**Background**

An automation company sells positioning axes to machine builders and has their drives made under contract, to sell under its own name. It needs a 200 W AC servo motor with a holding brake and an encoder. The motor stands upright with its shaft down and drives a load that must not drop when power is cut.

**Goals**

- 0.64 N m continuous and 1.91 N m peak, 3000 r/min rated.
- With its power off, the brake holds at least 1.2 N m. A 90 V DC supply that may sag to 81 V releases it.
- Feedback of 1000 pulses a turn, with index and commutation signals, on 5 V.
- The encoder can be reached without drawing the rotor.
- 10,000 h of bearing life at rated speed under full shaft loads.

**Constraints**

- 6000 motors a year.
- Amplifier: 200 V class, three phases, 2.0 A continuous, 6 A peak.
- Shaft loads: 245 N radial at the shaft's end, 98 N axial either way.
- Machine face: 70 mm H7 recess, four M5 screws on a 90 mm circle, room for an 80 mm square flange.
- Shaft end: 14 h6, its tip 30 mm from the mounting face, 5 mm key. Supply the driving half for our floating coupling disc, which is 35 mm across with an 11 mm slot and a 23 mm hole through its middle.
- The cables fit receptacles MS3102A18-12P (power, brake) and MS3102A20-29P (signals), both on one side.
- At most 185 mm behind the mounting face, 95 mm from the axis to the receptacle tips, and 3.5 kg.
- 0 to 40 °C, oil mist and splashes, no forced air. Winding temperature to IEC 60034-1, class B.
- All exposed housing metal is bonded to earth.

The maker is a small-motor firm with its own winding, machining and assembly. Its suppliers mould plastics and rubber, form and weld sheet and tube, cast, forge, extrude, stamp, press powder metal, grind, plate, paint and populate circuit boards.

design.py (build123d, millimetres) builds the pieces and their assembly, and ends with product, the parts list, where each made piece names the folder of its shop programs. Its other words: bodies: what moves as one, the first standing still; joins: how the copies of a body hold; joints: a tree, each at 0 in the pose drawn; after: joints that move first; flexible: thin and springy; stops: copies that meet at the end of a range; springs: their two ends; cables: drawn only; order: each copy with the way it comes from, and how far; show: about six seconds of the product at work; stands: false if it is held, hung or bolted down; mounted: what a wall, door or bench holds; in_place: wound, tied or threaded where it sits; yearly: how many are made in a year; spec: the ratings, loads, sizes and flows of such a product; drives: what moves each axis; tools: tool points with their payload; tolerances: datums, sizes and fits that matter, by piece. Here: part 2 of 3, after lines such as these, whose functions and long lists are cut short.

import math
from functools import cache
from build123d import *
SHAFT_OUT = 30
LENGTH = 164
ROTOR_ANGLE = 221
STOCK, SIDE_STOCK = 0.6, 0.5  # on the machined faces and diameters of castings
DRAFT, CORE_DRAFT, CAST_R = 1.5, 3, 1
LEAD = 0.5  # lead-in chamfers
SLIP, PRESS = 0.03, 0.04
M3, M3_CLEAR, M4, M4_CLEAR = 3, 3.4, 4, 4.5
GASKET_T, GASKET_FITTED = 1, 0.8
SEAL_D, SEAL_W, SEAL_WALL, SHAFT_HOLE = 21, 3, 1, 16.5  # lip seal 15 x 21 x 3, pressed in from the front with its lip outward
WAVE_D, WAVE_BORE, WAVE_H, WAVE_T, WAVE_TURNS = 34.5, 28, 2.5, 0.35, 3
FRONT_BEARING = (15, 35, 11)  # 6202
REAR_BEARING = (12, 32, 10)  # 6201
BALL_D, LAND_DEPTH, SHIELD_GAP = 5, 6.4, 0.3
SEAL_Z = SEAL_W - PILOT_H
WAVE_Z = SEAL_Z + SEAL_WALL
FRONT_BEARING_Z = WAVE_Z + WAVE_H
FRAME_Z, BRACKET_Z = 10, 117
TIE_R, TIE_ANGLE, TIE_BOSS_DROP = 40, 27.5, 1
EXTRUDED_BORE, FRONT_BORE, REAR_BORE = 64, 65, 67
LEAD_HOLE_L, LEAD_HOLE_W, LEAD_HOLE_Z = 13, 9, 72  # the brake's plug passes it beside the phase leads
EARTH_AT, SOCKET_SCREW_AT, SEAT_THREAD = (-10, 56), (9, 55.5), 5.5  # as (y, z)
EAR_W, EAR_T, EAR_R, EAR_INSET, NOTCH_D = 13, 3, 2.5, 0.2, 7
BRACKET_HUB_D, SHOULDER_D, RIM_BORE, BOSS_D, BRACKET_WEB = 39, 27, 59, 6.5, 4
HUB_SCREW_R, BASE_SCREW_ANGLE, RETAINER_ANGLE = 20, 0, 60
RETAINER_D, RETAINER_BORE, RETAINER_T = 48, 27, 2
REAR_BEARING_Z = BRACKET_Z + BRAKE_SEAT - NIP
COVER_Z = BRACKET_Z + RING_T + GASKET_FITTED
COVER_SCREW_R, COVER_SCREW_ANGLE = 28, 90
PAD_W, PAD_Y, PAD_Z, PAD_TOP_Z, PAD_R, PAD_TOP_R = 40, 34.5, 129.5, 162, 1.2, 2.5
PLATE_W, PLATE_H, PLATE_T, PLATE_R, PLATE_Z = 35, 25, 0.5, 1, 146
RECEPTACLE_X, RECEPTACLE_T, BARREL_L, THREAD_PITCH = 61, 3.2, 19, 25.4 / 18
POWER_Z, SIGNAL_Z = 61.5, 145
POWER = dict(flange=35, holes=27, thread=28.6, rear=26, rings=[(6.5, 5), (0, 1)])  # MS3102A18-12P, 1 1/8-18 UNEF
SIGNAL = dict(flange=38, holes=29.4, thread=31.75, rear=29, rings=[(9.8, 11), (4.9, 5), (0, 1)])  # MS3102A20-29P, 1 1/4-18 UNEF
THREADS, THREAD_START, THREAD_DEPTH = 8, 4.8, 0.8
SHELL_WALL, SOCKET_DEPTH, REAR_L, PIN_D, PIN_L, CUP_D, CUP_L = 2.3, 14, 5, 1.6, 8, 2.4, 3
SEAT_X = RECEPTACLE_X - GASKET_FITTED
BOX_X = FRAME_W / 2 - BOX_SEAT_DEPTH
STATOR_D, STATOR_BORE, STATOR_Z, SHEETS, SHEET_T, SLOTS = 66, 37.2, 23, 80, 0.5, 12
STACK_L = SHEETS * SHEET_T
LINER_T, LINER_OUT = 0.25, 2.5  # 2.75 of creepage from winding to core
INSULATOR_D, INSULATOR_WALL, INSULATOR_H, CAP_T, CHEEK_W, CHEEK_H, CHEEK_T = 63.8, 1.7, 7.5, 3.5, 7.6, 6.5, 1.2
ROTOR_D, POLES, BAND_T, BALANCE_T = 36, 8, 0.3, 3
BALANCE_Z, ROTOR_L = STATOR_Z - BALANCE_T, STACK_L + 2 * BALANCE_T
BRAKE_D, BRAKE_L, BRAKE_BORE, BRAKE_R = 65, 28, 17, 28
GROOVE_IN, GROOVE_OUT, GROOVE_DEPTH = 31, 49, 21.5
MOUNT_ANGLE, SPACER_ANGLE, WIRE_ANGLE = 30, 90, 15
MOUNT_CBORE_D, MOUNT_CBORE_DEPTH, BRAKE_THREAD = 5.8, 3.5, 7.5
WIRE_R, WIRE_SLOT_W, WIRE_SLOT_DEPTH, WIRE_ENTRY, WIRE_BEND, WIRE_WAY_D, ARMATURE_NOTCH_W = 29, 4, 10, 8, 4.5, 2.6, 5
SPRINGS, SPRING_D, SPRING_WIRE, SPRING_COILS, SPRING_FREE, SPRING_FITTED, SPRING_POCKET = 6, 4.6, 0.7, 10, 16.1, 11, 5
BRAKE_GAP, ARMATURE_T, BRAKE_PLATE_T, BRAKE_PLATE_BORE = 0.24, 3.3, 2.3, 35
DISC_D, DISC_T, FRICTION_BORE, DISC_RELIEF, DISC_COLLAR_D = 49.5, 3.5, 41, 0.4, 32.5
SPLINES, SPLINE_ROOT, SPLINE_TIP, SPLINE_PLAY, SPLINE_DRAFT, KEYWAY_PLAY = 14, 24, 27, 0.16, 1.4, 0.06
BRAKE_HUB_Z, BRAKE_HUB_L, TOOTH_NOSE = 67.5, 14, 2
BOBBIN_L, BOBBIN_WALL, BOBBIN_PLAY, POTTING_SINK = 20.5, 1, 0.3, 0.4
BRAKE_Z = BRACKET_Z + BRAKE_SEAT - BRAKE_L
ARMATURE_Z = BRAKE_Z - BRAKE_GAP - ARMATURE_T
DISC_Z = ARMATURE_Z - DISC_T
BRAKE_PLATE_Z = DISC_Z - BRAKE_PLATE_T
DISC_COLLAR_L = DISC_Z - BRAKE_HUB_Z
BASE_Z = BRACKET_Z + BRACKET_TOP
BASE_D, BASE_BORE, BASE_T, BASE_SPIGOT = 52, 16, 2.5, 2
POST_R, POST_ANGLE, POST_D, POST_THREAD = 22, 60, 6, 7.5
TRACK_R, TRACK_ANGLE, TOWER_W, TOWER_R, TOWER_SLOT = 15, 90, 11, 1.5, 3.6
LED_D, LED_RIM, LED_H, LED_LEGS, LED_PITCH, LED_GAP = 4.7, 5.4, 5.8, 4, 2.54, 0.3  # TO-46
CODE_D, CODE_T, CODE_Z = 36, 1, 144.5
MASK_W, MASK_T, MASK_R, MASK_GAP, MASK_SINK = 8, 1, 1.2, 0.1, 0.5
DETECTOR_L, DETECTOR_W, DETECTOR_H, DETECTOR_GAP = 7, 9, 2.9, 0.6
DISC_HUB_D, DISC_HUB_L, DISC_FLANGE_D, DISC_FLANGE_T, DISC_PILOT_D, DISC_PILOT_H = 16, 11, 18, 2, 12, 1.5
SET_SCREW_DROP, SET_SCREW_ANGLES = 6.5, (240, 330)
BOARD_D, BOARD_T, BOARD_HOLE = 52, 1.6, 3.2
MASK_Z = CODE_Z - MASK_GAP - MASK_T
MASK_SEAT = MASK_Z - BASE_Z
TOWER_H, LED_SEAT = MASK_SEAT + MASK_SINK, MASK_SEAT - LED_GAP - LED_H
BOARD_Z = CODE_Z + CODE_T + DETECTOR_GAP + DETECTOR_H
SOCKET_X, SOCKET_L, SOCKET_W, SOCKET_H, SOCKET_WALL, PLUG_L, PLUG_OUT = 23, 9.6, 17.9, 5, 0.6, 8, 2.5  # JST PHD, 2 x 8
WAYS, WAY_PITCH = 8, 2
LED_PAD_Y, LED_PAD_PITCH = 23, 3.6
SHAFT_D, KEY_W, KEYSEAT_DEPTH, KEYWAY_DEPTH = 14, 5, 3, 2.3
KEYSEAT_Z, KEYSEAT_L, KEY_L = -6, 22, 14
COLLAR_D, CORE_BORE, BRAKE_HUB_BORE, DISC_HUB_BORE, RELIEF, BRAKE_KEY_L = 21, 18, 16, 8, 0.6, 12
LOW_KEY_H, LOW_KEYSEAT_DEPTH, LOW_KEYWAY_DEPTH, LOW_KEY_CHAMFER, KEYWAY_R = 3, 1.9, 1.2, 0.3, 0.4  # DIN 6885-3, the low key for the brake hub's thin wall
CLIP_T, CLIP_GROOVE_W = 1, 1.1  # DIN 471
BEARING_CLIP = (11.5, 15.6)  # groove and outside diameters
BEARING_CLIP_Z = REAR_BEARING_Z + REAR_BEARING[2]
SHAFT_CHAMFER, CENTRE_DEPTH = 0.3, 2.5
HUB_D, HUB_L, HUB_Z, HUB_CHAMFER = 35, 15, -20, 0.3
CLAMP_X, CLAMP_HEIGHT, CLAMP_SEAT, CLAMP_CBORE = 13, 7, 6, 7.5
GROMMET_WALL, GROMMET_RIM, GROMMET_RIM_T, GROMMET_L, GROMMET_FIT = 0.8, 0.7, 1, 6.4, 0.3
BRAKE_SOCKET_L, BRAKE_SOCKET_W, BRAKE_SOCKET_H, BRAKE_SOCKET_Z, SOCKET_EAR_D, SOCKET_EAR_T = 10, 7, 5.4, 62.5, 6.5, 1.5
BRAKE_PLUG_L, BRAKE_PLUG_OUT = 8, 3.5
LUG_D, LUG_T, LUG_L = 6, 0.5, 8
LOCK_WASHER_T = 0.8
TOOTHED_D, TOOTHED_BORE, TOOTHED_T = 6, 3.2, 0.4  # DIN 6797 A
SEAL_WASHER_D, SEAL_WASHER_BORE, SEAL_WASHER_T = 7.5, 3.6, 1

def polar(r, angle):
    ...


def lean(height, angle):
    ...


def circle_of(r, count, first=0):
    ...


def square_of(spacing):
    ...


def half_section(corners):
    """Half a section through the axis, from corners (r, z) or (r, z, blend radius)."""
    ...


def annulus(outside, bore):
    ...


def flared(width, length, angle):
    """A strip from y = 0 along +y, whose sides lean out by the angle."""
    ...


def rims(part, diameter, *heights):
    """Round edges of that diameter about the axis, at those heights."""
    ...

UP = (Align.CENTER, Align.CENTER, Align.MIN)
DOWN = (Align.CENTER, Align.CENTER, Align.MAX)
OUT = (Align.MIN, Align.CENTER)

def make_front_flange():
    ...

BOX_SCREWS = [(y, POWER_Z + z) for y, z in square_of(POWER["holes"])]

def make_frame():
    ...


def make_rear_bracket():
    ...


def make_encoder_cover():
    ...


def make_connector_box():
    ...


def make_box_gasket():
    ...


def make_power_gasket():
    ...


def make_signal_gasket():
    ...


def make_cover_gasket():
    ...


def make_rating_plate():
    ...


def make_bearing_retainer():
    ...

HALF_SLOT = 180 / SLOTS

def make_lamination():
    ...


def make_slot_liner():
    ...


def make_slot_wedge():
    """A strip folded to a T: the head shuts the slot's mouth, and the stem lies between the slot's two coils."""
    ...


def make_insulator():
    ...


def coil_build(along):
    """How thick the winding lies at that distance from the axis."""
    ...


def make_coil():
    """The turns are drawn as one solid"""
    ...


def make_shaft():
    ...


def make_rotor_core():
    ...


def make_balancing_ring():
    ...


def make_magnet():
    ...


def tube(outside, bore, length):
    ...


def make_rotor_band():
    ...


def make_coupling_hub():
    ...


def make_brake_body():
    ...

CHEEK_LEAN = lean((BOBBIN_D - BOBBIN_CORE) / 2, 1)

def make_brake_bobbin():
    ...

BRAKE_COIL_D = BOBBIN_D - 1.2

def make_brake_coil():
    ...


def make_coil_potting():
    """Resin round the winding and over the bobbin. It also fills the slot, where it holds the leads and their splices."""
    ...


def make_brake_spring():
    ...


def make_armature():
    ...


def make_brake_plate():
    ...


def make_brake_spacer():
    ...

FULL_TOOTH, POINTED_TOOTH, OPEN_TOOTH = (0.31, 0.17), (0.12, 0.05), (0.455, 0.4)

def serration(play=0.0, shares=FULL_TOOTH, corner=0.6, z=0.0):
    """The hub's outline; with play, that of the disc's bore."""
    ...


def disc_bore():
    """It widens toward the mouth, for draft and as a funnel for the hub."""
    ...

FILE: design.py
def make_friction_disc(stock=0.0):
    """One pressing with its collar; it is faced on both rings, which take the stock."""
    rim, ring, collar, web = DISC_D / 2, FRICTION_BORE / 2, DISC_COLLAR_D / 2, DISC_T - DISC_RELIEF
    with BuildPart() as disc:
        revolve(half_section([
            (0, -DISC_COLLAR_L), (collar, -DISC_COLLAR_L), (collar + lean(DISC_COLLAR_L + DISC_RELIEF, 1), DISC_RELIEF, CAST_R),
            (ring - DISC_RELIEF, DISC_RELIEF), (ring + stock, -stock), (rim - lean(DISC_T + stock, 1), -stock), (rim + lean(stock, 1), DISC_T + stock),
            (ring + stock, DISC_T + stock), (ring - DISC_RELIEF, web), (0, web),
        ]), axis=Axis.Z)
        add(disc_bore(), mode=Mode.SUBTRACT)
    return disc.part


def keyed_bore(diameter=BRAKE_HUB_BORE):
    with BuildSketch() as bore:
        Circle(diameter / 2)
        Rectangle(BRAKE_HUB_BORE / 2 + LOW_KEYWAY_DEPTH, KEY_W + KEYWAY_PLAY, align=OUT)
        fillet(bore.vertices().group_by(Axis.X)[-1], KEYWAY_R)
    return bore.sketch


def make_brake_hub(bore=BRAKE_HUB_BORE):
    """The points of its teeth start from a land, so that the punch has no feather edge."""
    full, land = BRAKE_HUB_L - TOOTH_NOSE, 0.25
    with BuildPart() as hub:
        extrude(serration(), amount=full)
        loft([serration(-land, z=full), serration(-land - LEAD, POINTED_TOOTH, 0.25, BRAKE_HUB_L)], ruled=True)
        extrude(keyed_bore(bore), amount=BRAKE_HUB_L, mode=Mode.SUBTRACT)
    return hub.part


# Encoder

POST_H, BASE_PILOT = BOARD_Z - BASE_Z, SHOULDER_D - SLIP


@cache
def base_casting():
    spigot = SHOULDER_D / 2 + SIDE_STOCK
    top, well = TOWER_H + STOCK, LED_RIM / 2 + 0.1
    with BuildPart() as tower:
        with BuildSketch():
            RectangleRounded(TOWER_W + 2 * lean(BASE_T, DRAFT), TOWER_W + 2 * lean(BASE_T, DRAFT), TOWER_R)
        extrude(amount=top, taper=DRAFT)
        revolve(half_section([(0, LED_SEAT), (well, LED_SEAT), (well + lean(top - LED_SEAT, CORE_DRAFT), top), (0, top)]), axis=Axis.Z, mode=Mode.SUBTRACT)
        with BuildSketch(Plane.YZ.offset(-TOWER_W)):
            with Locations((0, BASE_T)):
                add(flared(TOWER_SLOT, TOWER_H, CORE_DRAFT))
        extrude(amount=2 * TOWER_W, mode=Mode.SUBTRACT)
        split(bisect_by=Plane.XY.offset(BASE_T - 1), keep=Keep.TOP)
    with BuildPart() as casting:
        revolve(half_section([
            (BASE_BORE / 2, -BASE_SPIGOT), (spigot - lean(BASE_SPIGOT, CORE_DRAFT), -BASE_SPIGOT), (spigot, -STOCK, STOCK), (BASE_D / 2, -STOCK),
            (BASE_D / 2 - lean(BASE_T + STOCK, CORE_DRAFT), BASE_T), (BASE_BORE / 2 + lean(BASE_T + BASE_SPIGOT, CORE_DRAFT), BASE_T),
        ]), axis=Axis.Z)
        with Locations((0, 0, BASE_T)), PolarLocations(POST_R, 3, POST_ANGLE):
            Cone(POST_D / 2 + lean(POST_H - BASE_T, DRAFT), POST_D / 2, POST_H + STOCK - BASE_T, align=UP)
        with PolarLocations(TRACK_R, 1, TRACK_ANGLE):
            add(tower.part)
        foot = Vector(*polar(TRACK_R, TRACK_ANGLE), BASE_T)
        fillet([e for e in casting.edges() if abs(e.center().Z - BASE_T) < 1e-3 and all(max(map(abs, e @ t - foot)) < TOWER_W / 2 + 0.1 for t in (0, 0.5))], STOCK)
        with Locations((0, 0, -STOCK)), PolarLocations(HUB_SCREW_R, 3, BASE_SCREW_ANGLE):
            Cone(M3_CLEAR / 2, M3_CLEAR / 2 + lean(BASE_T + STOCK, CORE_DRAFT), BASE_T + STOCK, align=UP, mode=Mode.SUBTRACT)
    return casting.part


def make_encoder_base():
    with BuildPart() as base:
        add(base_casting())
        revolve(half_section([(0, -BASE_SPIGOT), (BASE_PILOT / 2 - LEAD, -BASE_SPIGOT), (BASE_PILOT / 2, LEAD - BASE_SPIGOT), (BASE_PILOT / 2, 0),
                              (BASE_D, 0), (BASE_D, POST_H), (0, POST_H)]), axis=Axis.Z, mode=Mode.INTERSECT)
        with Locations((0, 0, POST_H)), PolarLocations(POST_R, 3, POST_ANGLE):
            Cylinder(M3 / 2, POST_THREAD, align=DOWN, mode=Mode.SUBTRACT)
        with Locations((*polar(TRACK_R, TRACK_ANGLE), TOWER_H)):
            Box(TOWER_W, TOWER_W, 2 * STOCK, align=UP, mode=Mode.SUBTRACT)
        with BuildSketch(Plane.XY.offset(MASK_SEAT)), PolarLocations(TRACK_R, 1, TRACK_ANGLE):
            RectangleRounded(MASK_W + SLIP, MASK_W + SLIP, MASK_R)
        extrude(amount=MASK_T, mode=Mode.SUBTRACT)
    return base.part


def make_disc_hub():
    with BuildPart() as hub:
        Cylinder(DISC_HUB_D / 2, DISC_HUB_L, align=DOWN)
        Cylinder(DISC_FLANGE_D / 2, DISC_FLANGE_T, align=DOWN)
        Cylinder((DISC_PILOT_D - 0.1) / 2, DISC_PILOT_H, align=UP)
        Hole(DISC_HUB_BORE / 2)
        chamfer(rims(hub, DISC_PILOT_D - 0.1, DISC_PILOT_H) + rims(hub, DISC_HUB_D, -DISC_HUB_L) + rims(hub, DISC_HUB_BORE, -DISC_HUB_L), SHAFT_CHAMFER)
        for angle in SET_SCREW_ANGLES:
            with Locations(Plane((0, 0, -SET_SCREW_DROP), z_dir=(*polar(1, angle), 0))):
                Cylinder(M3 / 2, DISC_HUB_D, align=UP, mode=Mode.SUBTRACT)
    return hub.part


def make_encoder_board():
    with BuildPart() as board:
        Cylinder(BOARD_D / 2, BOARD_T, align=UP)
        with PolarLocations(POST_R, 3, POST_ANGLE):
            Hole(BOARD_HOLE / 2)
    return board.part


def make_code_disc():
    return tube(CODE_D, DISC_PILOT_D, CODE_T)


def make_mask():
    with BuildPart() as mask:
        with BuildSketch():
            RectangleRounded(MASK_W, MASK_W, MASK_R)
        extrude(amount=MASK_T)
    return mask.part


def make_detector():
    with BuildPart() as detector:
        Box(DETECTOR_L, DETECTOR_W, DETECTOR_H, align=UP)
    return detector.part


def make_led():
    with BuildPart() as led:
        revolve(half_section([(0, 0), (LED_RIM / 2, 0), (LED_RIM / 2, 0.4), (LED_D / 2, 0.4), (LED_D / 2, LED_H, 1.5), (0, LED_H)]), axis=Axis.Z)
        with GridLocations(LED_PITCH, 0, 2, 1):
            Box(0.5, 0.5, LED_LEGS, align=DOWN)
    return led.part


PLUG_W, PLUG_H = SOCKET_W - 2 * SOCKET_WALL, SOCKET_H - 2 * SOCKET_WALL


def make_board_socket():
    with BuildPart() as socket:
        Box(SOCKET_L, SOCKET_W, SOCKET_H, align=(Align.MAX, Align.CENTER, Align.MIN))
        with Locations((0, 0, SOCKET_WALL)):
            Box(PLUG_L - PLUG_OUT, PLUG_W, PLUG_H, align=(Align.MAX, Align.CENTER, Align.MIN), mode=Mode.SUBTRACT)
            Box(PLUG_L - PLUG_OUT, 2 * WAY_PITCH, SOCKET_H, align=(Align.MAX, Align.CENTER, Align.MIN), mode=Mode.SUBTRACT)
    return socket.part


def make_harness_plug():
    with BuildPart() as plug:
        Box(PLUG_L, PLUG_W + PRESS, PLUG_H, align=(Align.MAX, Align.CENTER, Align.MIN))
        Box(PLUG_L, 2 * WAY_PITCH, PLUG_H + SOCKET_WALL, align=(Align.MAX, Align.CENTER, Align.MIN))
    return plug.part


# Other bought parts


def contacts(size):
    return [spot for r, count in size["rings"] for spot in circle_of(r, count, 180)]


def receptacle(size):
    """The coupling thread is drawn as rings of its pitch"""
    crest, tip = size["thread"] / 2, RECEPTACLE_T + BARREL_L
    root, start, bore = crest - THREAD_DEPTH, RECEPTACLE_T + THREAD_START, crest - SHELL_WALL
    thread = [(r, start + THREAD_PITCH * (k + share)) for k in range(THREADS) for r, share in ((root, 0.08), (crest, 0.42), (crest, 0.58), (root, 0.92))]
    with BuildPart() as shell:
        with BuildSketch():
            RectangleRounded(size["flange"], size["flange"], 3.5)
            with Locations(*square_of(size["holes"])):
                Circle(1.6, mode=Mode.SUBTRACT)
        extrude(amount=RECEPTACLE_T)
        revolve(half_section([
            (0, -REAR_L), (size["rear"] / 2, -REAR_L), (size["rear"] / 2, 1), (crest - 0.2, 1), (crest - 0.2, start - LEAD), *thread,
            (root, tip - 0.3), (root - 0.3, tip), (bore, tip), (bore, tip - SOCKET_DEPTH), (0, tip - SOCKET_DEPTH),
        ]), axis=Axis.Z)
        with Locations((-bore, 0, tip - SOCKET_DEPTH)):
            Box(2, 1.5, SOCKET_DEPTH - 1, align=UP)
        with Locations(*contacts(size)):
            with Locations((0, 0, tip - SOCKET_DEPTH)):
                Cylinder(PIN_D / 2, PIN_L, align=UP)
            with Locations((0, 0, -REAR_L)):
                Cylinder(CUP_D / 2, CUP_L, align=DOWN)
    return shell.part


def make_power_receptacle():
    return receptacle(POWER)


def make_signal_receptacle():
    return receptacle(SIGNAL)


def inner_ring(bore, outside, width):
    with BuildPart() as ring:
        extrude(annulus(bore + LAND_DEPTH, bore), amount=width)
        chamfer(rims(ring, bore, 0, width), LEAD)
        with Locations((0, 0, width / 2)):
            Torus((bore + outside) / 4, BALL_D / 2 + 2 * SLIP, mode=Mode.SUBTRACT)
    return ring.part


def outer_ring(bore, outside, width):
    """With its shields, and its row of balls as one ring in the inner ring's raceway"""
    with BuildPart() as ring:
        extrude(annulus(outside, bore + LAND_DEPTH + 2 * SHIELD_GAP), amount=width)
        chamfer(rims(ring, outside, 0, width), LEAD)
        with Locations((0, 0, width / 2)):
            Torus((bore + outside) / 4, BALL_D / 2)
    return ring.part


def make_lip_seal():
    rim, lip = SEAL_D / 2, FRONT_BEARING[0] / 2
    with BuildPart() as seal:
        revolve(half_section([(lip + 0.8, 0), (rim - LEAD, 0), (rim, LEAD), (rim, SEAL_W), (rim - 1, SEAL_W), (rim - 1, 1), (lip + 1.2, 1), (lip + 0.7, SEAL_W - 0.3), (lip, SEAL_W - 0.8)]), axis=Axis.Z)
    return seal.part


def make_wave_washer():
    """As fitted: its turns stand crest to crest, with the waves as straight ridges"""
    run, touch = WAVE_D / 4, 0.04
    pitch = (WAVE_H - touch) / WAVE_TURNS
    with BuildPart() as washer:
        with BuildSketch(Plane.XZ):
            for turn in range(WAVE_TURNS):
                wave = [(run * k, turn * pitch + (pitch + touch - WAVE_T) * ((k + turn) % 2 == 0)) for k in range(-2, 3)]
                with BuildLine():
                    for (x, z), (next_x, next_z) in zip(wave, wave[1:]):
                        for lift in (0, WAVE_T):
                            Spline((x, z + lift), (next_x, next_z + lift), tangents=[(1, 0), (1, 0)])
                    for x, z in (wave[0], wave[-1]):
                        Line((x, z), (x, z + WAVE_T))
                make_face()
        extrude(amount=WAVE_D, both=True)
        extrude(annulus(WAVE_D - 0.1, WAVE_BORE), amount=2 * WAVE_H, both=True, mode=Mode.INTERSECT)
    return washer.part


def circlip(groove, outside):
    with BuildPart() as clip:
        with BuildSketch():
            Circle(outside / 2)
            with Locations(*[(groove / 2 + 1.7, side * 2.4) for side in (1, -1)]):
                Circle(1.7)
                Circle(0.85, mode=Mode.SUBTRACT)
            Circle(groove / 2, mode=Mode.SUBTRACT)
            Rectangle(outside, 1.6, align=OUT, mode=Mode.SUBTRACT)
        extrude(amount=CLIP_T)
    return clip.part


def key(length, height=KEY_W):
    with BuildPart() as parallel_key:
        with BuildSketch(Plane.YZ):
            SlotOverall(length, KEY_W, rotation=90)
        extrude(amount=height)
    return parallel_key.part


def make_brake_key():
    with BuildPart() as low_key:
        add(key(BRAKE_KEY_L, LOW_KEY_H))
        chamfer(low_key.edges().group_by(Axis.X)[-1], LOW_KEY_CHAMFER)
    return low_key.part


def make_grommet():
    with BuildPart() as grommet:
        for wider, height in ((2 * GROMMET_RIM, GROMMET_RIM_T), (GROMMET_FIT, -GROMMET_L)):
            with BuildSketch():
                SlotOverall(LEAD_HOLE_L + wider, LEAD_HOLE_W + wider, rotation=90)
                SlotOverall(LEAD_HOLE_L - 2 * GROMMET_WALL, LEAD_HOLE_W - 2 * GROMMET_WALL, rotation=90, mode=Mode.SUBTRACT)
            extrude(amount=height)
    return grommet.part


def make_lead_bush():
    neck, rim, bore = (WIRE_SLOT_W + GROMMET_FIT) / 2, WIRE_SLOT_W / 2 + GROMMET_RIM, WIRE_WAY_D / 2
    with BuildPart() as bush:
        revolve(half_section([(bore, -GROMMET_WALL), (rim, -GROMMET_WALL), (rim, 0), (neck, 0), (neck, BRAKE_PLATE_T), (rim, BRAKE_PLATE_T),
                              (rim, BRAKE_PLATE_T + GROMMET_WALL), (bore, BRAKE_PLATE_T + GROMMET_WALL)]), axis=Axis.Z)
    return bush.part


BRAKE_PLUG_W, BRAKE_PLUG_H = BRAKE_SOCKET_W - 2 * SOCKET_WALL, BRAKE_SOCKET_H - 2 * SOCKET_WALL
BEHIND = (Align.CENTER, Align.MIN, Align.MIN)


def make_brake_socket():
    """Its mouth is at y = 0, and a slot in its roof takes the plug's key."""
    ear, depth = (BRAKE_SOCKET_Z - SOCKET_SCREW_AT[1], SOCKET_SCREW_AT[0]), BRAKE_PLUG_L - BRAKE_PLUG_OUT
    with BuildPart() as socket:
        Box(BRAKE_SOCKET_W, BRAKE_SOCKET_L, BRAKE_SOCKET_H, align=BEHIND)
        with BuildSketch():
            SlotCenterPoint((ear[0] / 2, ear[1] - 1), ear, SOCKET_EAR_D)
            with Locations(ear):
                Circle(M3_CLEAR / 2, mode=Mode.SUBTRACT)
        extrude(amount=SOCKET_EAR_T)
        with Locations((0, 0, SOCKET_WALL)):
            Box(BRAKE_PLUG_W, depth, BRAKE_PLUG_H, align=BEHIND, mode=Mode.SUBTRACT)
            Box(WAY_PITCH, depth, BRAKE_SOCKET_H, align=BEHIND, mode=Mode.SUBTRACT)
    return socket.part


def make_brake_plug():
    with BuildPart() as plug:
        Box(BRAKE_PLUG_W + PRESS, BRAKE_PLUG_L, BRAKE_PLUG_H, align=BEHIND)
        Box(WAY_PITCH, BRAKE_PLUG_L, BRAKE_PLUG_H + SOCKET_WALL, align=BEHIND)
    return plug.part


def make_earth_lug():
    with BuildPart() as lug:
        with BuildSketch():
            Circle(LUG_D / 2)
            Rectangle(LUG_L, M3, align=OUT)
            Circle(1.6, mode=Mode.SUBTRACT)
        extrude(amount=LUG_T)
        with Locations((LUG_L, 0, 0)):
            Box(LUG_L / 2, M3, M3, align=(Align.MAX, Align.CENTER, Align.MIN))
    return lug.part


def make_lock_washer():
    with BuildPart() as washer:
        extrude(annulus(5.6, 3.1), amount=LOCK_WASHER_T)
        Box(M3, 0.3, LOCK_WASHER_T, align=(Align.MIN, Align.CENTER, Align.MIN), mode=Mode.SUBTRACT)
    return washer.part


def make_toothed_washer():
    """As fitted, with its teeth pressed flat"""
    with BuildPart() as washer:
        with BuildSketch():
            add(annulus(TOOTHED_D, TOOTHED_BORE))
            with PolarLocations(TOOTHED_D / 2, 6):
                Rectangle(1.2, 1, mode=Mode.SUBTRACT)
        extrude(amount=TOOTHED_T)
    return washer.part


def make_sealing_washer():
    return tube(SEAL_WASHER_D, SEAL_WASHER_BORE, SEAL_WASHER_T)


def sealant_bead(bore):
    """Round the root of a spigot, where it fills the chamfer at the mouth of the frame's bore."""
    with BuildPart() as bead:
        revolve(half_section([(bore / 2, 0), (bore / 2 + LEAD, 0), (bore / 2, LEAD)]), axis=Axis.Z)
    return bead.part


def make_front_sealant():
    return sealant_bead(FRONT_BORE)


def make_rear_sealant():
    return sealant_bead(REAR_BORE)


def cap_screw(d, length):
    head, socket = {M3: (5.5, 2.5), M4: (7, 3)}[d]
    with BuildPart() as screw:
        Cylinder(head / 2, d, align=UP)
        Cylinder(d / 2, length, align=DOWN)
        chamfer(rims(screw, head, d) + rims(screw, d, -length), 0.1 * d)
        with BuildSketch(Plane.XY.offset(d)):
            RegularPolygon(socket / 2, 6, major_radius=False)
        extrude(amount=-0.55 * d, mode=Mode.SUBTRACT)
    return screw.part


def pan_screw(length):
    head, high = 5.6, 2.4
    with BuildPart() as screw:
        Cylinder(head / 2, high, align=UP)
        fillet(rims(screw, head, high), 1.3)
        Cylinder(M3 / 2, length, align=DOWN)
        chamfer(rims(screw, M3, -length), 0.1 * M3)
        with Locations((0, 0, high)), PolarLocations(0, 2, 0, 180):
            Box(2.8, 0.7, 1.4, align=DOWN, mode=Mode.SUBTRACT)
    return screw.part


def make_set_screw():
    with BuildPart() as screw:
        Cylinder(M3 / 2, 4, align=DOWN)
        chamfer(rims(screw, M3, -4), 0.12 * M3)
        with BuildSketch():
            RegularPolygon(0.75, 6, major_radius=False)
        extrude(amount=-1.6, mode=Mode.SUBTRACT)
    return screw.part


# Places


def at(z, angle=0, r=0, flip=False):
    """On the axis or at a radius from it, turned by the angle; flipped, the piece's z points to the output end."""
    return Location((*polar(r, angle), SHAFT_OUT + z), (0, 0, angle)) * Location((0, 0, 0), (180 * flip, 0, 0))


def around(z, count, first=0, r=0, flip=False):
    return [at(z, first + k * 360 / count, r, flip) for k in range(count)]


def beside(x, z, y=0):
    """On the receptacles' side, with the piece's z pointing outward."""
    return Location((x, y, SHAFT_OUT + z), (0, 90, 0))


if __name__ == "__main__":
    lamination, insulator, liner, wedge, coil = make_lamination(), make_insulator(), make_slot_liner(), make_slot_wedge(), make_coil()
    magnet, balancing_ring, spring, spacer = make_magnet(), make_balancing_ring(), make_brake_spring(), make_brake_spacer()
    tie_screw, cover_screw, brake_screw = cap_screw(M3, 120), cap_screw(M3, 45), cap_screw(M3, 30)
    lock_washer, toothed_washer, sealing_washer, set_screw = make_lock_washer(), make_toothed_washer(), make_sealing_washer(), make_set_screw()
    pan = {length: pan_screw(length) for length in (6, 8, 10, 16, 30)}
    (earth_y, earth_z), (socket_y, socket_z) = EARTH_AT, SOCKET_SCREW_AT
    bobbin_z = BRAKE_Z + GROOVE_DEPTH - BOBBIN_L
    head_x = RECEPTACLE_X + RECEPTACLE_T
    track = Location((*polar(TRACK_R, TRACK_ANGLE), 0))
    assembly = Compound(children=[
        at(0) * make_front_flange(),  # Front flange-1
        at(FRAME_Z) * make_frame(),  # Frame-1
        at(FRAME_Z) * make_front_sealant(),  # Front sealant-1
        at(BRACKET_Z, flip=True) * make_rear_sealant(),  # Rear sealant-1
        at(BRACKET_Z) * make_rear_bracket(),  # Rear bracket-1
        *[place * lock_washer for place in around(BRACKET_Z + EAR_T, 4, TIE_ANGLE, TIE_R)],  # Lock washer
        *[place * tie_screw for place in around(BRACKET_Z + EAR_T + LOCK_WASHER_T, 4, TIE_ANGLE, TIE_R)],  # Tie screw
        at(COVER_Z - GASKET_FITTED / 2) * make_cover_gasket(),  # Cover gasket-1
        at(COVER_Z) * make_encoder_cover(),  # Encoder cover-1
        *[place * sealing_washer for place in around(LENGTH, 3, COVER_SCREW_ANGLE, COVER_SCREW_R)],  # Sealing washer
        *[place * cover_screw for place in around(LENGTH + SEAL_WASHER_T, 3, COVER_SCREW_ANGLE, COVER_SCREW_R)],  # Cover screw, thread lock
        Location((0, -PAD_Y, SHAFT_OUT + PLATE_Z), (90, 0, 0)) * make_rating_plate(),  # Rating plate-1
        beside(SEAT_X + GASKET_FITTED / 2, SIGNAL_Z) * make_signal_gasket(),  # Signal gasket-1
        beside(RECEPTACLE_X, SIGNAL_Z) * make_signal_receptacle(),  # Signal receptacle-1
        *[beside(head_x, SIGNAL_Z + z, y) * pan[10] for y, z in square_of(SIGNAL["holes"])],  # Receptacle screw, thread lock
        beside(BOX_X + GASKET_FITTED / 2, POWER_Z) * make_box_gasket(),  # Box gasket-1
        beside(BOX_X, POWER_Z) * make_connector_box(),  # Connector box-1
        beside(SEAT_X + GASKET_FITTED / 2, POWER_Z) * make_power_gasket(),  # Power gasket-1
        beside(RECEPTACLE_X, POWER_Z) * make_power_receptacle(),  # Power receptacle-1
        *[beside(head_x, z, y) * toothed_washer for y, z in BOX_SCREWS],  # Toothed washer
        *[beside(head_x + TOOTHED_T, z, y) * pan[30] for y, z in BOX_SCREWS],  # Box screw, thread lock
        beside(BOX_X, LEAD_HOLE_Z) * make_grommet(),  # Grommet-1
        *[beside(x, earth_z, earth_y) * toothed_washer for x in (BOX_X, BOX_X + TOOTHED_T + LUG_T)],  # Toothed washer
        beside(BOX_X + TOOTHED_T, earth_z, earth_y) * Location((0, 0, 0), (0, 0, 90)) * make_earth_lug(),  # Earth lug-1
        beside(BOX_X + 2 * TOOTHED_T + LUG_T, earth_z, earth_y) * pan[6],  # Earth screw-1
        beside(BOX_X, BRAKE_SOCKET_Z) * make_brake_socket(),  # Brake socket-1
        beside(BOX_X + SOCKET_EAR_T, socket_z, socket_y) * pan[6],  # Socket screw, thread lock-1
        beside(BOX_X + SOCKET_WALL, BRAKE_SOCKET_Z, -BRAKE_PLUG_OUT) * make_brake_plug(),  # Brake plug-1
        *[at(STATOR_Z + k * SHEET_T) * lamination for k in range(SHEETS)],  # Stator lamination
        *[place * liner for place in around(STATOR_Z - LINER_OUT, SLOTS, HALF_SLOT)],  # Slot liner
        at(STATOR_Z, flip=True) * insulator,  # Stator insulator-1
        at(STATOR_Z + STACK_L) * insulator,  # Stator insulator-2
        *[place * coil for place in around(STATOR_Z + STACK_L / 2, SLOTS)],  # Stator coil
        *[place * wedge for place in around(STATOR_Z - LINER_OUT, SLOTS, HALF_SLOT)],  # Slot wedge
        at(0, ROTOR_ANGLE) * make_shaft(),  # Shaft-1
        at(STATOR_Z, ROTOR_ANGLE) * make_rotor_core(),  # Rotor core-1
        *[at(z) * balancing_ring for z in (BALANCE_Z, STATOR_Z + STACK_L)],  # Balancing ring
        *[place * magnet for place in around(STATOR_Z, POLES, ROTOR_ANGLE)],  # Rotor magnet
        at(BALANCE_Z + 1) * make_rotor_band(),  # Rotor band-1
        at(SEAL_Z, flip=True) * make_lip_seal(),  # Lip seal-1
        at(WAVE_Z) * make_wave_washer(),  # Wave washer-1
        at(FRONT_BEARING_Z) * outer_ring(*FRONT_BEARING),  # Front bearing outer ring-1
        at(FRONT_BEARING_Z) * inner_ring(*FRONT_BEARING),  # Front bearing inner ring-1
        at(REAR_BEARING_Z) * outer_ring(*REAR_BEARING),  # Rear bearing outer ring-1
        at(REAR_BEARING_Z) * inner_ring(*REAR_BEARING),  # Rear bearing inner ring-1
        at(REAR_BEARING_Z - RETAINER_T, RETAINER_ANGLE) * make_bearing_retainer(),  # Bearing retainer-1
        *[place * pan[8] for place in around(REAR_BEARING_Z - RETAINER_T, 3, RETAINER_ANGLE, HUB_SCREW_R, True)],  # Retainer screw, thread lock
        at(BEARING_CLIP_Z) * circlip(*BEARING_CLIP),  # Bearing circlip-1
        at(BRAKE_Z) * make_brake_body(),  # Brake body-1
        *[place * brake_screw for place in around(BRAKE_Z + MOUNT_CBORE_DEPTH, 3, MOUNT_ANGLE, BRAKE_R, True)],  # Brake screw, thread lock
        at(bobbin_z, WIRE_ANGLE) * make_brake_bobbin(),  # Brake bobbin-1
        at(bobbin_z + BOBBIN_WALL + CHEEK_LEAN) * make_brake_coil(),  # Brake coil-1
        at(BRAKE_Z) * make_coil_potting(),  # Coil potting-1
        *[place * spring for place in around(BRAKE_Z - BRAKE_GAP, SPRINGS, 0, BRAKE_R)],  # Brake spring
        *[place * spacer for place in around(DISC_Z, 3, SPACER_ANGLE, BRAKE_R)],  # Brake spacer
        at(ARMATURE_Z) * make_armature(),  # Brake armature-1
        at(DISC_Z, ROTOR_ANGLE) * make_friction_disc(),  # Friction disc-1
        at(BRAKE_PLATE_Z) * make_brake_plate(),  # Brake plate-1
        at(BRAKE_PLATE_Z, WIRE_ANGLE, WIRE_R) * make_lead_bush(),  # Lead bush-1
        *[place * pan[16] for place in around(BRAKE_PLATE_Z, 3, SPACER_ANGLE, BRAKE_R, True)],  # Plate screw, thread lock
        at(BRAKE_HUB_Z, ROTOR_ANGLE) * make_brake_hub(),  # Brake hub-1
        at(BRAKE_HUB_Z + BRAKE_HUB_L / 2, ROTOR_ANGLE, BRAKE_HUB_BORE / 2 - LOW_KEYSEAT_DEPTH) * make_brake_key(),  # Brake key-1
        at(BASE_Z) * make_encoder_base(),  # Encoder base-1
        *[place * pan[8] for place in around(BASE_Z + BASE_T, 3, BASE_SCREW_ANGLE, HUB_SCREW_R)],  # Base screw, thread lock
        track * at(BASE_Z + LED_SEAT) * make_led(),  # Encoder LED-1
        at(CODE_Z) * make_disc_hub(),  # Disc hub-1
        at(CODE_Z) * make_code_disc(),  # Code disc-1
        *[at(CODE_Z - SET_SCREW_DROP, angle, (DISC_HUB_BORE - SLIP) / 2 + 4) * Location((0, 0, 0), (0, 90, 0)) * set_screw for angle in SET_SCREW_ANGLES],  # Set screw, thread lock
        track * at(MASK_Z) * make_mask(),  # Encoder mask-1
        track * at(BOARD_Z - DETECTOR_H) * make_detector(),  # Detector array-1
        at(BOARD_Z) * make_encoder_board(),  # Encoder board-1
        *[place * pan[8] for place in around(BOARD_Z + BOARD_T, 3, POST_ANGLE, POST_R)],  # Board screw, thread lock
        at(BOARD_Z + BOARD_T, 0, SOCKET_X) * make_board_socket(),  # Board socket-1
        at(BOARD_Z + BOARD_T + SOCKET_WALL, 0, SOCKET_X + PLUG_OUT) * make_harness_plug(),  # Harness plug-1
        at(KEYSEAT_Z - KEY_L / 2, ROTOR_ANGLE, SHAFT_D / 2 - KEYSEAT_DEPTH) * key(KEY_L),  # Output key-1
        at(HUB_Z, ROTOR_ANGLE) * make_coupling_hub(),  # Coupling hub-1
        at(HUB_Z, ROTOR_ANGLE) * Location((CLAMP_X, -CLAMP_SEAT, CLAMP_HEIGHT), (90, 0, 0)) * cap_screw(M4, 14),  # Clamp screw-1
    ])


def copies(name, count):
    return [f"{name}-{k + 1}" for k in range(count)]


def put(names, way, travel):
    return {"put": [names] if isinstance(names, str) else names, "from": list(way), "travel": travel}


def wound(names):
    return {"put": names, "in_place": "wound"}


def spot(r, angle, z):
    return [*polar(r, angle), SHAFT_OUT + z]


def heading(angle, rise=0):
    return [*polar(1, angle), rise]


def wire(d, colour, *way):
    return {"d": d, "finish": f"{colour} plastic", "through": [["housing", list(point), list(direction)] for point, direction in way]}


def cup(size, z, letter):
    """The end of a receptacle's solder cup. Seen from the mating side, the letters run clockwise from the key, ring by ring."""
    down, y = contacts(size)[CONTACT_LETTERS.index(letter)]
    return [RECEPTACLE_X - REAR_L - CUP_L, -y, SHAFT_OUT + z - down]


def meets_loop(point, z, r, way):
    """The angle about a receptacle's axis at which a wire from the point runs smoothly into a loop of that radius."""
    y, up = point[1], point[2] - SHAFT_OUT - z
    tangent = math.degrees(math.acos(min(math.hypot(y, up) / r, 1)))
    return math.degrees(math.atan2(up, y)) + way * max(tangent + LOOP_EASE, LOOP_LEAD)


def service_loop(z, r, first, last, x_first, x_last, least):
    """Slack that lets a piece come off with its wires on: turns about a receptacle's axis, with falling angle, through so many degrees at least."""
    sweep = (first - last - least) % 360 + least
    steps, climb = math.ceil(sweep / 60), (x_last - x_first) / (r * math.radians(sweep))
    return [([x_first + (x_last - x_first) * k / steps, y, SHAFT_OUT + z + up], (climb, *polar(1, angle - 90)))
            for k in range(steps + 1) for angle in [first - sweep * k / steps] for y, up in [polar(r, angle)]]


def from_power_pin(letter, r, last):
    """From a pin of the power receptacle round a loop of that radius, as far as that angle."""
    start = cup(POWER, POWER_Z, letter)
    first, curl = meets_loop(start, POWER_Z, r, -1), []
    if contacts(POWER)[CONTACT_LETTERS.index(letter)] == (0, 0):
        side, up = polar(r / math.sqrt(2), first + 45)
        curl = [([BOX_LOOP_X[0] + 0.5, side, SHAFT_OUT + POWER_Z + up], (-0.3, *polar(1, first)))]
    return [(start, INWARD), *curl, *service_loop(POWER_Z, r, first, last, *BOX_LOOP_X, BOX_SWEEP)]


def through_grommet(y, z):
    """At y and z off its middle."""
    return [([x, y, SHAFT_OUT + LEAD_HOLE_Z + z], INWARD) for x in (BOX_X + GROMMET_RIM_T, REAR_BORE / 2)]


def phase_lead(colour, pin, r, y, z, *inside):
    return wire(1.3, colour, *from_power_pin(pin, r, GROMMET_TURN), *through_grommet(y, z), *inside)


def earth_lead(pin):
    y, z = EARTH_AT
    return wire(1.3, "green", *from_power_pin(pin, 12, 0), ([BOX_X + BRAKE_SOCKET_H, y + 2 * LUG_L, SHAFT_OUT + z - 1], (-0.3, -1, 0)),
                ([BOX_X + TOOTHED_T + M3 / 2, y + LUG_L, SHAFT_OUT + z], (0, -1, 0)))

def coil_end(r, angle, above=0):
    return spot(r, angle, STATOR_Z + STACK_L + CAP_T + coil_build(r) + above)


def coil_link(colour, r, first, last, r_last=None):
    """Sleeved winding wire, laced over the end turns from one coil to another."""
    steps, r_last = max(round((last - first) / 22), 2), r_last or r
    over = [(coil_end(r + (r_last - r) * k / steps, angle, LACING_H), heading(angle + 90)) for k in range(1, steps) for angle in [first + (last - first) * k / steps]]
    return wire(0.8, colour, (coil_end(r, first + 2), heading(first + 90, 0.7)), *over, (coil_end(r_last, last - 2), heading(last + 90, -0.7)))


def brake_contact(y, side):
    return [BOX_X + BRAKE_SOCKET_H / 2, y, SHAFT_OUT + BRAKE_SOCKET_Z + side * WAY_PITCH / 2], (0, -1, 0)


def brake_feed(pin, side):
    """From the power receptacle to the back of the brake's socket."""
    x, _, z = brake_contact(0, side)[0]
    return wire(1.1, "yellow", *from_power_pin(pin, 12, 75), ([x + 1.5, BRAKE_SOCKET_L + FEED_BEND, z + FEED_BEND], (-0.4, 0, -1)), brake_contact(BRAKE_SOCKET_L, side))


def brake_lead(side):
    """From the brake's plug to its coil. The turn in the box is the length that lets the plug be passed out through the frame before the brake goes in."""
    angle, r = WIRE_ANGLE + 1.15 * side, 13 - side * 0.6
    loop = service_loop(POWER_Z, r, 130, GROMMET_TURN - 15, *BRAKE_LOOP_X, 300)
    run = [(spot(WIRE_R, angle, height), REAR) for height in (BRAKE_PLATE_Z, BRAKE_Z + WIRE_ENTRY - WIRE_BEND)]
    return wire(1.1, "yellow", brake_contact(-BRAKE_PLUG_OUT, side), *loop, *through_grommet(3.2 + side * 0.6, 0), *run,
                (spot(BRAKE_COIL_D / 2, angle, BRAKE_Z + WIRE_ENTRY), heading(angle + 180)))


def lamp_lead(colour, side):
    foot, x = SHAFT_OUT + BASE_Z + LED_SEAT - LED_LEGS + 0.6, side * LED_PAD_PITCH / 2
    return wire(0.6, colour, ([side * LED_PITCH / 2, TRACK_R, foot], (0, 1, 0)), ([side * LED_PITCH / 2, LED_PAD_Y - 3, foot], (0, 1, 0)),
                ([x, LED_PAD_Y, foot + 4], REAR), ([x, LED_PAD_Y, SHAFT_OUT + BOARD_Z], REAR))


def harness():
    """Fifteen wires from the plug to the signal receptacle. The plug's odd pins are its upper row; its pin 16 and contacts S and T stay free.
    Each is 110 long or more, so that the plug goes in and out with the cover held beside the motor."""
    middle = SHAFT_OUT + BOARD_Z + BOARD_T + SOCKET_H / 2
    wires = []
    for k, (letter, colour) in enumerate(PINOUT):
        (column, row), (layer, lane) = divmod(k, 2), divmod(k, 4)
        start, end = [SOCKET_X + PLUG_OUT, WAY_PITCH * (column - (WAYS - 1) / 2), middle + WAY_PITCH * (0.5 - row)], cup(SIGNAL, SIGNAL_Z, letter)
        r = TUNNEL_LOOP_R + lane
        loop = service_loop(SIGNAL_Z, r, meets_loop(start, SIGNAL_Z, r, -1), meets_loop(end, SIGNAL_Z, r, 1), *(x + layer for x in TUNNEL_LOOP_X), TUNNEL_SWEEP)
        wires.append(wire(0.9, colour, (start, OUTWARD), *loop, (end, OUTWARD)))
    return wires


CONTACT_LETTERS = "ABCDEFGHJKLMNPRST"
# The receptacle's contact and the wire's colour for the plug's pins 1 to 15: +5 V, 0 V, the pairs A, B, Z, U, V and W, and frame
PINOUT = [("H", "red"), ("G", "black"), ("A", "blue"), ("B", "white"), ("C", "yellow"), ("D", "white"), ("E", "purple"), ("F", "white"),
          ("K", "orange"), ("L", "white"), ("M", "grey"), ("N", "white"), ("P", "brown"), ("R", "white"), ("J", "green")]
LOOP_LEAD, LOOP_EASE, GROMMET_TURN, LACING_H, FEED_BEND = 50, 20, 150, 1, 3.5
BOX_SWEEP, BOX_LOOP_X, BRAKE_LOOP_X = 100, (47.4, 47), (45.8, 45.8)
TUNNEL_SWEEP, TUNNEL_LOOP_X, TUNNEL_LOOP_R = 500, (32, 43), 9.5
PHASES = [("red", 27.5, 0), ("white", 25, 30), ("blue", 22.5, -30)]  # U, V, W: colour, radius of its links, angle of its first coil
REAR, FRONT, OUTWARD, INWARD = (0, 0, 1), (0, 0, -1), (1, 0, 0), (-1, 0, 0)
BEARING_SEAT = [0, 0.009]  # under and over: the light interference of k5
BLACK, ZINC = "#2b2b2e paint", "zinc steel"
SHEET_COPIES, COILS, MAGNETS = copies("Stator lamination", SHEETS), copies("Stator coil", SLOTS), copies("Rotor magnet", POLES)
LINERS, WEDGES = copies("Slot liner", SLOTS), copies("Slot wedge", SLOTS)

product = {
    "name": "AC servo motor, 200 W, with holding brake and encoder",
    "yearly": 6000,
    "pieces": {
        "Front flange": {"folder": "front_flange", "material": "aluminium A380", "finish": BLACK},
        "Frame": {"folder": "frame", "material": "aluminium 6063-T6", "finish": BLACK},
        "Rear bracket": {"folder": "rear_bracket", "material": "aluminium A380", "finish": BLACK},
        "Encoder cover": {"folder": "encoder_cover", "material": "aluminium A380", "finish": BLACK},
        "Connector box": {"folder": "connector_box", "material": "aluminium A380", "finish": BLACK},
        "Cover gasket": {"folder": "cover_gasket", "material": "rubber NBR", "finish": "black rubber"},
        "Box gasket": {"folder": "box_gasket", "material": "rubber NBR", "finish": "black rubber"},
        "Power gasket": {"folder": "power_gasket", "material": "rubber NBR", "finish": "black rubber"},
        "Signal gasket": {"folder": "signal_gasket", "material": "rubber NBR", "finish": "black rubber"},
        "Rating plate": {"folder": "rating_plate", "material": "aluminium 1050-H14", "finish": "#c9ccd0 paint"},
        "Bearing retainer": {"folder": "bearing_retainer", "material": "steel DC01", "finish": ZINC},
        "Stator lamination": {"folder": "stator_lamination", "material": "electrical steel M400-50A", "finish": "steel"},
        "Stator insulator": {"folder": "stator_insulator", "material": "PBT-GF30 V0", "finish": "#d8cf9a plastic"},
        "Shaft": {"folder": "shaft", "material": "steel C45", "finish": "steel"},
        "Rotor core": {"folder": "rotor_core", "material": "sintered steel", "finish": "steel"},
        "Balancing ring": {"folder": "balancing_ring", "material": "brass C360", "finish": "brass"},
        "Coupling hub": {"folder": "coupling_hub", "material": "stainless steel 303", "finish": "stainless steel"},
        "Brake body": {"folder": "brake_body", "material": "free-cutting steel 11SMnPb30", "finish": ZINC},
        "Brake bobbin": {"folder": "brake_bobbin", "material": "PBT-GF30 V0", "finish": "black plastic"},
        "Brake spring": {"folder": "brake_spring", "material": "spring steel", "finish": "steel"},
        "Brake spacer": {"folder": "brake_spacer", "material": "free-cutting steel 11SMnPb30", "finish": "steel"},
        "Brake armature": {"folder": "brake_armature", "material": "steel DC01", "finish": ZINC},
        "Brake plate": {"folder": "brake_plate", "material": "steel DC01", "finish": ZINC},
        "Friction disc": {"folder": "friction_disc", "material": "bakelite", "finish": "#3a332c plastic"},
        "Brake hub": {"folder": "brake_hub", "material": "sintered steel", "finish": "steel"},
        "Encoder base": {"folder": "encoder_base", "material": "aluminium A380", "finish": "aluminium"},
        "Disc hub": {"folder": "disc_hub", "material": "aluminium 6061-T6", "finish": "aluminium"},
        "Encoder board": {"folder": "encoder_board", "material": "FR4", "finish": "green plastic"},
        "Stator coil": {"bought": "enamelled copper winding wire 0.53, class F, 48 turns", "material": "copper", "finish": "copper", "grams": 10.6},
        "Slot liner": {"bought": "aramid paper slot liner 0.25, creased", "material": "aramid paper", "finish": "#efe6c8 plastic", "grams": 0.3},
        "Slot wedge": {"bought": "folded aramid slot wedge 4.8 x 0.5 with phase separator", "material": "aramid paper", "finish": "#d9c58a plastic", "grams": 0.3},
        "Rotor magnet": {"bought": "samarium-cobalt loaf magnet 10.6 x 3.65 x 40, crown R10, Sm2Co17 grade 28, Br 1.03 to 1.08 T", "material": "samarium cobalt", "finish": "nickel", "grams": 11.1},
        "Rotor band": {"bought": "glass-fibre epoxy banding tape 0.3", "material": "glass-fibre tape", "finish": "#b9b36a plastic", "grams": 2.7},
        "Brake coil": {"bought": "enamelled copper winding wire 0.132, 4900 turns, brake solenoid coil 90 V DC 10 W", "material": "copper", "finish": "copper", "grams": 78},
        "Coil potting": {"bought": "epoxy potting resin, class F", "material": "epoxy", "finish": "black plastic", "grams": 4},
        "Front bearing outer ring": {"bought": "BEARING 6202"},
        "Front bearing inner ring": {"bought": "BEARING 6202"},
        "Rear bearing outer ring": {"bought": "BEARING 6201"},
        "Rear bearing inner ring": {"bought": "BEARING 6201"},
        "Lip seal": {"bought": "shaft lip seal G 15 x 21 x 3", "material": "rubber NBR", "finish": "black rubber", "grams": 1},
        "Wave washer": {"bought": "bearing preload wave washer 28 x 34.5 x 0.35, three turns crest to crest, free height 5.3, 150 N at 2.5", "material": "spring steel", "finish": "blackened steel", "grams": 2.6, "flexible": True},
        "Bearing circlip": {"bought": "circlip DIN 471 12 x 1", "material": "spring steel", "finish": "blackened steel", "grams": 0.5, "flexible": True},
        "Output key": {"bought": "parallel key DIN 6885 A 5 x 5 x 14", "material": "steel C45", "finish": "steel", "grams": 2.5},
        "Brake key": {"bought": "parallel key DIN 6885-3 A 5 x 3 x 12", "material": "steel C45", "finish": "steel", "grams": 1.3},
        "Code disc": {"bought": "chrome-on-glass encoder code disc 36 x 12, 1000 lines, index and three commutation tracks", "material": "glass", "finish": "clear", "grams": 2.3},
        "Encoder mask": {"bought": "chrome-on-glass encoder reticle 8 x 8 x 1, 1000 lines, with windows in opposite phase", "material": "glass", "finish": "clear", "grams": 0.2},
        "Detector array": {"bought": "six-channel push-pull photodiode array with amplifiers 5 V for optical encoders, rated to 125 C", "material": "epoxy", "finish": "black plastic", "grams": 0.3},
        "Encoder LED": {"bought": "collimated infrared LED 850 nm, 1.5 V 20 mA, in a TO-46 can, rated to 125 C", "material": "steel", "finish": "nickel", "grams": 0.3},
        "Board socket": {"bought": "JST PHD header S16B-PHDSS, 3 A", "material": "PA6", "finish": "white plastic", "grams": 1},
        "Harness plug": {"bought": "JST PHD plug PHDR-16VS with crimp contacts, 3 A", "material": "PA6", "finish": "white plastic", "grams": 0.8},
        "Power receptacle": {"bought": "circular connector receptacle MS3102A18-12P, 6 pins, 500 V 13 A", "material": "aluminium", "finish": "#3b3c38 paint", "grams": 28},
        "Signal receptacle": {"bought": "circular connector receptacle MS3102A20-29P, 17 pins", "material": "aluminium", "finish": "#3b3c38 paint", "grams": 38},
        "Grommet": {"bought": "oval rubber sleeve grommet for a 13 x 9 hole", "material": "rubber NBR", "finish": "black rubber", "grams": 0.3},
        "Lead bush": {"bought": "rubber grommet for a 4 mm notch", "material": "silicone", "finish": "black rubber", "grams": 0.1},
        "Brake socket": {"bought": "two-pole keyed crimp socket with mounting ear, 250 V 2 A", "material": "PA6", "finish": "white plastic", "grams": 0.6},
        "Brake plug": {"bought": "two-pole keyed crimp plug, 250 V 2 A", "material": "PA6", "finish": "white plastic", "grams": 0.3},
        "Earth lug": {"bought": "crimp ring terminal M3, 0.5 mm2", "material": "copper", "finish": "tin", "grams": 0.4},
        "Lock washer": {"bought": "spring lock washer DIN 7980 M3", "material": "spring steel", "finish": BLACK, "grams": 0.1},
        "Toothed washer": {"bought": "toothed lock washer DIN 6797 A 3.2, zinc plated", "material": "spring steel", "finish": ZINC, "grams": 0.05},
        "Sealing washer": {"bought": "bonded sealing washer M3, 3.6 x 7.5 x 1, steel with a nitrile lip", "material": "steel", "finish": BLACK, "grams": 0.2},
        "Front sealant": {"bought": "neutral-cure silicone flange sealant, oil-resistant", "material": "silicone", "finish": "black rubber", "grams": 0.03},
        "Rear sealant": {"bought": "neutral-cure silicone flange sealant, oil-resistant", "material": "silicone", "finish": "black rubber", "grams": 0.03},
        "Tie screw": {"bought": "socket-head motor through bolt M3 x 120, class 8.8", "material": "steel", "finish": BLACK, "grams": 7,
                      "threads": [{"male": True, "d": M3, "pitch": 0.5, "from": [0, 0, -100], "to": [0, 0, -120]}]},
        "Cover screw, thread lock": {"bought": "ISO4762 M3x45", "finish": BLACK},
        "Box screw, thread lock": {"bought": "ISO7045 M3x30", "finish": BLACK},
        "Receptacle screw, thread lock": {"bought": "ISO7045 M3x10", "finish": BLACK},
        "Earth screw": {"bought": "ISO7045 M3x6"},
        "Socket screw, thread lock": {"bought": "ISO7045 M3x6"},
        "Retainer screw, thread lock": {"bought": "ISO7045 M3x8"},
        "Base screw, thread lock": {"bought": "ISO7045 M3x8"},
        "Board screw, thread lock": {"bought": "ISO7045 M3x8"},
        "Brake screw, thread lock": {"bought": "ISO4762 M3x30"},
        "Plate screw, thread lock": {"bought": "ISO7045 M3x16"},
        "Set screw, thread lock": {"bought": "ISO4026 M3x4"},
        "Clamp screw": {"bought": "ISO4762 M4x14", "finish": "stainless steel"},
    },
    "bodies": {
        "housing": ["Front flange-1"],
        "rotor": ["Shaft-1", "Rotor core-1", *copies("Balancing ring", 2), *MAGNETS, "Rotor band-1", "Front bearing inner ring-1", "Rear bearing inner ring-1",
                  "Bearing circlip-1", "Brake hub-1", "Brake key-1", "Friction disc-1", "Disc hub-1", "Code disc-1",
                  *copies("Set screw, thread lock", 2), "Output key-1", "Coupling hub-1", "Clamp screw-1"],
        "armature": ["Brake armature-1"],
    },
    "joins": [
        # The sheets are bonded by their coating, shrunk into the heated frame, and varnished with all that lies in the slots: glue and press
        *[[a, b, "glue"] for a, b in zip(SHEET_COPIES, SHEET_COPIES[1:])],
        *[[sheet, "Frame-1", "press"] for sheet in SHEET_COPIES],
        ["Stator insulator-1", SHEET_COPIES[0], "glue"], ["Stator insulator-2", SHEET_COPIES[-1], "glue"],
        *[[coil, "Stator insulator-2", "glue"] for coil in COILS],
        *[[liner, coil, "glue"] for liner, coil in zip(LINERS, COILS)],
        *[[wedge, liner, "glue"] for wedge, liner in zip(WEDGES, LINERS)],
        ["Rotor core-1", "Shaft-1", "press"],
        *[[ring, "Shaft-1", "press"] for ring in copies("Balancing ring", 2)],
        *[[magnet, "Rotor core-1", "glue"] for magnet in MAGNETS],
        *[["Rotor band-1", under, "glue"] for under in (MAGNETS[0], *copies("Balancing ring", 2))],
        # Bearings and lip seal are drawn at their seats' sizes; the interference lies in the k5 seats and the seal's rubber
        ["Front bearing inner ring-1", "Shaft-1", "press"], ["Rear bearing inner ring-1", "Shaft-1", "press"],
        ["Output key-1", "Shaft-1", "press"], ["Brake key-1", "Shaft-1", "press"], ["Lip seal-1", "Front flange-1", "press"], ["Grommet-1", "Frame-1", "press"],
        ["Brake bobbin-1", "Brake body-1", "glue"], ["Brake coil-1", "Brake bobbin-1", "glue"], ["Coil potting-1", "Brake body-1", "glue"],
        ["Brake hub-1", "Shaft-1", "press"], ["Lead bush-1", "Brake plate-1", "press"],
        ["Encoder LED-1", "Encoder base-1", "glue"], ["Code disc-1", "Disc hub-1", "glue"], ["Encoder mask-1", "Encoder base-1", "glue"],
        ["Detector array-1", "Encoder board-1", "solder"], ["Board socket-1", "Encoder board-1", "solder"], ["Harness plug-1", "Board socket-1", "press"], ["Brake plug-1", "Brake socket-1", "press"],
        ["Rating plate-1", "Encoder cover-1", "glue"], ["Coupling hub-1", "Shaft-1", "clamp"],
        ["Front sealant-1", "Front flange-1", "glue"], ["Rear sealant-1", "Rear bracket-1", "glue"],
    ],
    "joints": [
        {"name": "shaft", "type": "hinge", "on": "housing", "moves": "rotor", "at": spot(0, 0, 0), "axis": [0, 0, 1], "after": {"brake": BRAKE_GAP}},
        # The springs apply the brake and its coil lifts it
        {"name": "brake", "type": "slide", "on": "housing", "moves": "armature", "at": spot(0, 0, ARMATURE_Z), "axis": [0, 0, 1], "range": [0, BRAKE_GAP]},
    ],
    "stops": [
        {"joint": "brake", "at": 0, "between": ["Brake armature-1", "Friction disc-1"]},
        {"joint": "brake", "at": BRAKE_GAP, "between": ["Brake armature-1", "Brake body-1"]},
    ],
    "springs": [{"copy": name, "from": ["housing", spot(BRAKE_R, k * 360 / SPRINGS, BRAKE_Z - BRAKE_GAP + SPRING_FITTED)], "to": ["armature", spot(BRAKE_R, k * 360 / SPRINGS, BRAKE_Z - BRAKE_GAP)]}
                for k, name in enumerate(copies("Brake spring", SPRINGS))],
    # Rails, all from the amplifier's cabinet, which holds the fuses, the overload trip and the brake's surge absorber,
    # and where the stop circuit cuts the phases and the brake:
    #   phases U, V, W: 200 V class, 2.0 A rated, 6 A peak, through pins A, B and C of the power receptacle and 0.5 mm2 leads to the star winding
    #   brake: 90 V DC, 0.12 A, through its pins E and F and the keyed plug in the box to the brake coil
    #   earth: from its pin D to the frame's bare seat; the box stands on that seat, and toothed washers bond the receptacle's shell
    #   encoder: 5 V DC, 0.2 A, through the signal receptacle and the harness to the board, which feeds LED and detector
    #   and returns A, B, Z, U, V and W as RS-422 pairs
    "cables": [
        phase_lead("red", "A", 8.5, -1, 1, (coil_end(PHASES[0][1] - 1, -2), (-1, 0, -1.1))),
        phase_lead("white", "B", 10, 0.8, 1.2, (coil_end(26.5, 13, 2), heading(130)), (coil_end(PHASES[1][1], 28), heading(120, -0.9))),
        phase_lead("blue", "C", 11, -2.8, 1, (coil_end(26, -15, 2), heading(230)), (coil_end(PHASES[2][1], -32), heading(235, -0.9))),
        *[coil_link(colour, r, first + 90 * k, first + 90 * (k + 1)) for colour, r, first in PHASES for k in range(3)],
        coil_link("black", PHASES[2][1], 240, 270, PHASES[2][1]), coil_link("black", PHASES[0][1], 270, 300, PHASES[1][1]),
        brake_feed("E", -1), brake_feed("F", 1), brake_lead(-1), brake_lead(1), earth_lead("D"),
        lamp_lead("red", 1), lamp_lead("black", -1), *harness(),
    ],
    "drives": [{"joint": "shaft", "by": [COILS[0], "Rotor core-1"], "rated": 0.64, "peak": 1.91, "speed": 18000, "brake": True}],
    # The payload is the rated axial load on the shaft
    "tools": [{"on": "Shaft-1", "at": spot(0, 0, -SHAFT_OUT), "payload_kg": 10}],
    "order": [
        {"group": "stator", "steps": [
            {"put": SHEET_COPIES[:1]}, *[put(sheet, REAR, 5) for sheet in SHEET_COPIES[1:]],
            put("Stator insulator-1", FRONT, 10), put(LINERS, REAR, 50), put("Stator insulator-2", REAR, 10), wound(COILS), put(WEDGES, REAR, 55)]},
        {"group": "wound frame", "steps": [{"put": ["Frame-1"]}, put("@stator", REAR, 110), put("Grommet-1", OUTWARD, 12)]},
        {"group": "rotor", "steps": [
            {"put": ["Shaft-1"]}, put("Balancing ring-1", REAR, 130), put("Rotor core-1", REAR, 130),
            *[put(magnet, heading(ROTOR_ANGLE + k * 360 / POLES), 10) for k, magnet in enumerate(MAGNETS)], put("Balancing ring-2", REAR, 90),
            wound(["Rotor band-1"]), put(["Front bearing inner ring-1", "Front bearing outer ring-1"], FRONT, 50),
            put("Brake key-1", heading(ROTOR_ANGLE), 15), put("Brake hub-1", REAR, 85)]},
        {"group": "brake coil", "steps": [{"put": ["Brake bobbin-1"]}, wound(["Brake coil-1"])]},
        {"group": "magnet body", "steps": [{"put": ["Brake body-1"]}, put("@brake coil", FRONT, 25), {"put": ["Coil potting-1"], "in_place": "poured"}]},
        {"group": "rear end", "steps": [
            {"put": ["Rear bracket-1"]}, put(["Rear bearing outer ring-1", "Rear bearing inner ring-1"], FRONT, 20), put("Bearing retainer-1", FRONT, 10),
            put(copies("Retainer screw, thread lock", 3), FRONT, 15), put("@magnet body", FRONT, 15), put(copies("Brake screw, thread lock", 3), FRONT, 35),
            put(copies("Brake spring", SPRINGS), FRONT, 20), put("Brake armature-1", FRONT, 15), put(copies("Brake spacer", 3), FRONT, 15),
            put("Friction disc-1", FRONT, 15), put("Brake plate-1", FRONT, 15), put(copies("Plate screw, thread lock", 3), FRONT, 25), put("Lead bush-1", heading(WIRE_ANGLE), 10)]},
        # On the bench and in view, with the brake lifted by its coil: the teeth are meshed first, then the bearing is pressed home by its inner ring
        {"group": "braked rotor", "steps": [{"put": ["@rotor"]}, put("@rear end", REAR, 85), put("Bearing circlip-1", REAR, 30),
            {"put": ["Rear sealant-1"], "in_place": "poured"}]},
        {"group": "lamp", "steps": [{"put": ["Encoder base-1"]}, put("Encoder LED-1", REAR, 25), put("Encoder mask-1", REAR, 10)]},
        # With the hub screwed to a mandrel of the shaft's size, the disc's track is centred to 0.01 under a microscope before its glue sets
        {"group": "code wheel", "steps": [{"put": ["Disc hub-1"]}, put("Code disc-1", REAR, 10)]},
        {"group": "read head", "steps": [{"put": ["Encoder board-1"]}, put("Board socket-1", REAR, 10), put("Detector array-1", FRONT, 10)]},
        {"group": "wired cover", "steps": [
            {"put": ["Encoder cover-1"]}, put("Signal gasket-1", OUTWARD, 10), put("Signal receptacle-1", OUTWARD, 20), put(copies("Receptacle screw, thread lock", 4), OUTWARD, 35)]},
        {"put": ["Front flange-1"]}, {"put": ["Front sealant-1"], "in_place": "poured"}, put("Wave washer-1", REAR, 25), put("@wound frame", REAR, 15),
        # The brake's plug is passed out through the grommet while the frame is still open, and its leads are drawn after it as the rotor goes in
        put("@braked rotor", REAR, 155), put(copies("Lock washer", 4), REAR, 15), put(copies("Tie screw", 4), REAR, 130),
        put("Toothed washer-5", OUTWARD, 10), put("Earth lug-1", OUTWARD, 10), put("Toothed washer-6", OUTWARD, 10), put("Earth screw-1", OUTWARD, 12),
        put("Brake socket-1", OUTWARD, 10), put("Socket screw, thread lock-1", OUTWARD, 12), put("Brake plug-1", (0, -1, 0), 8),
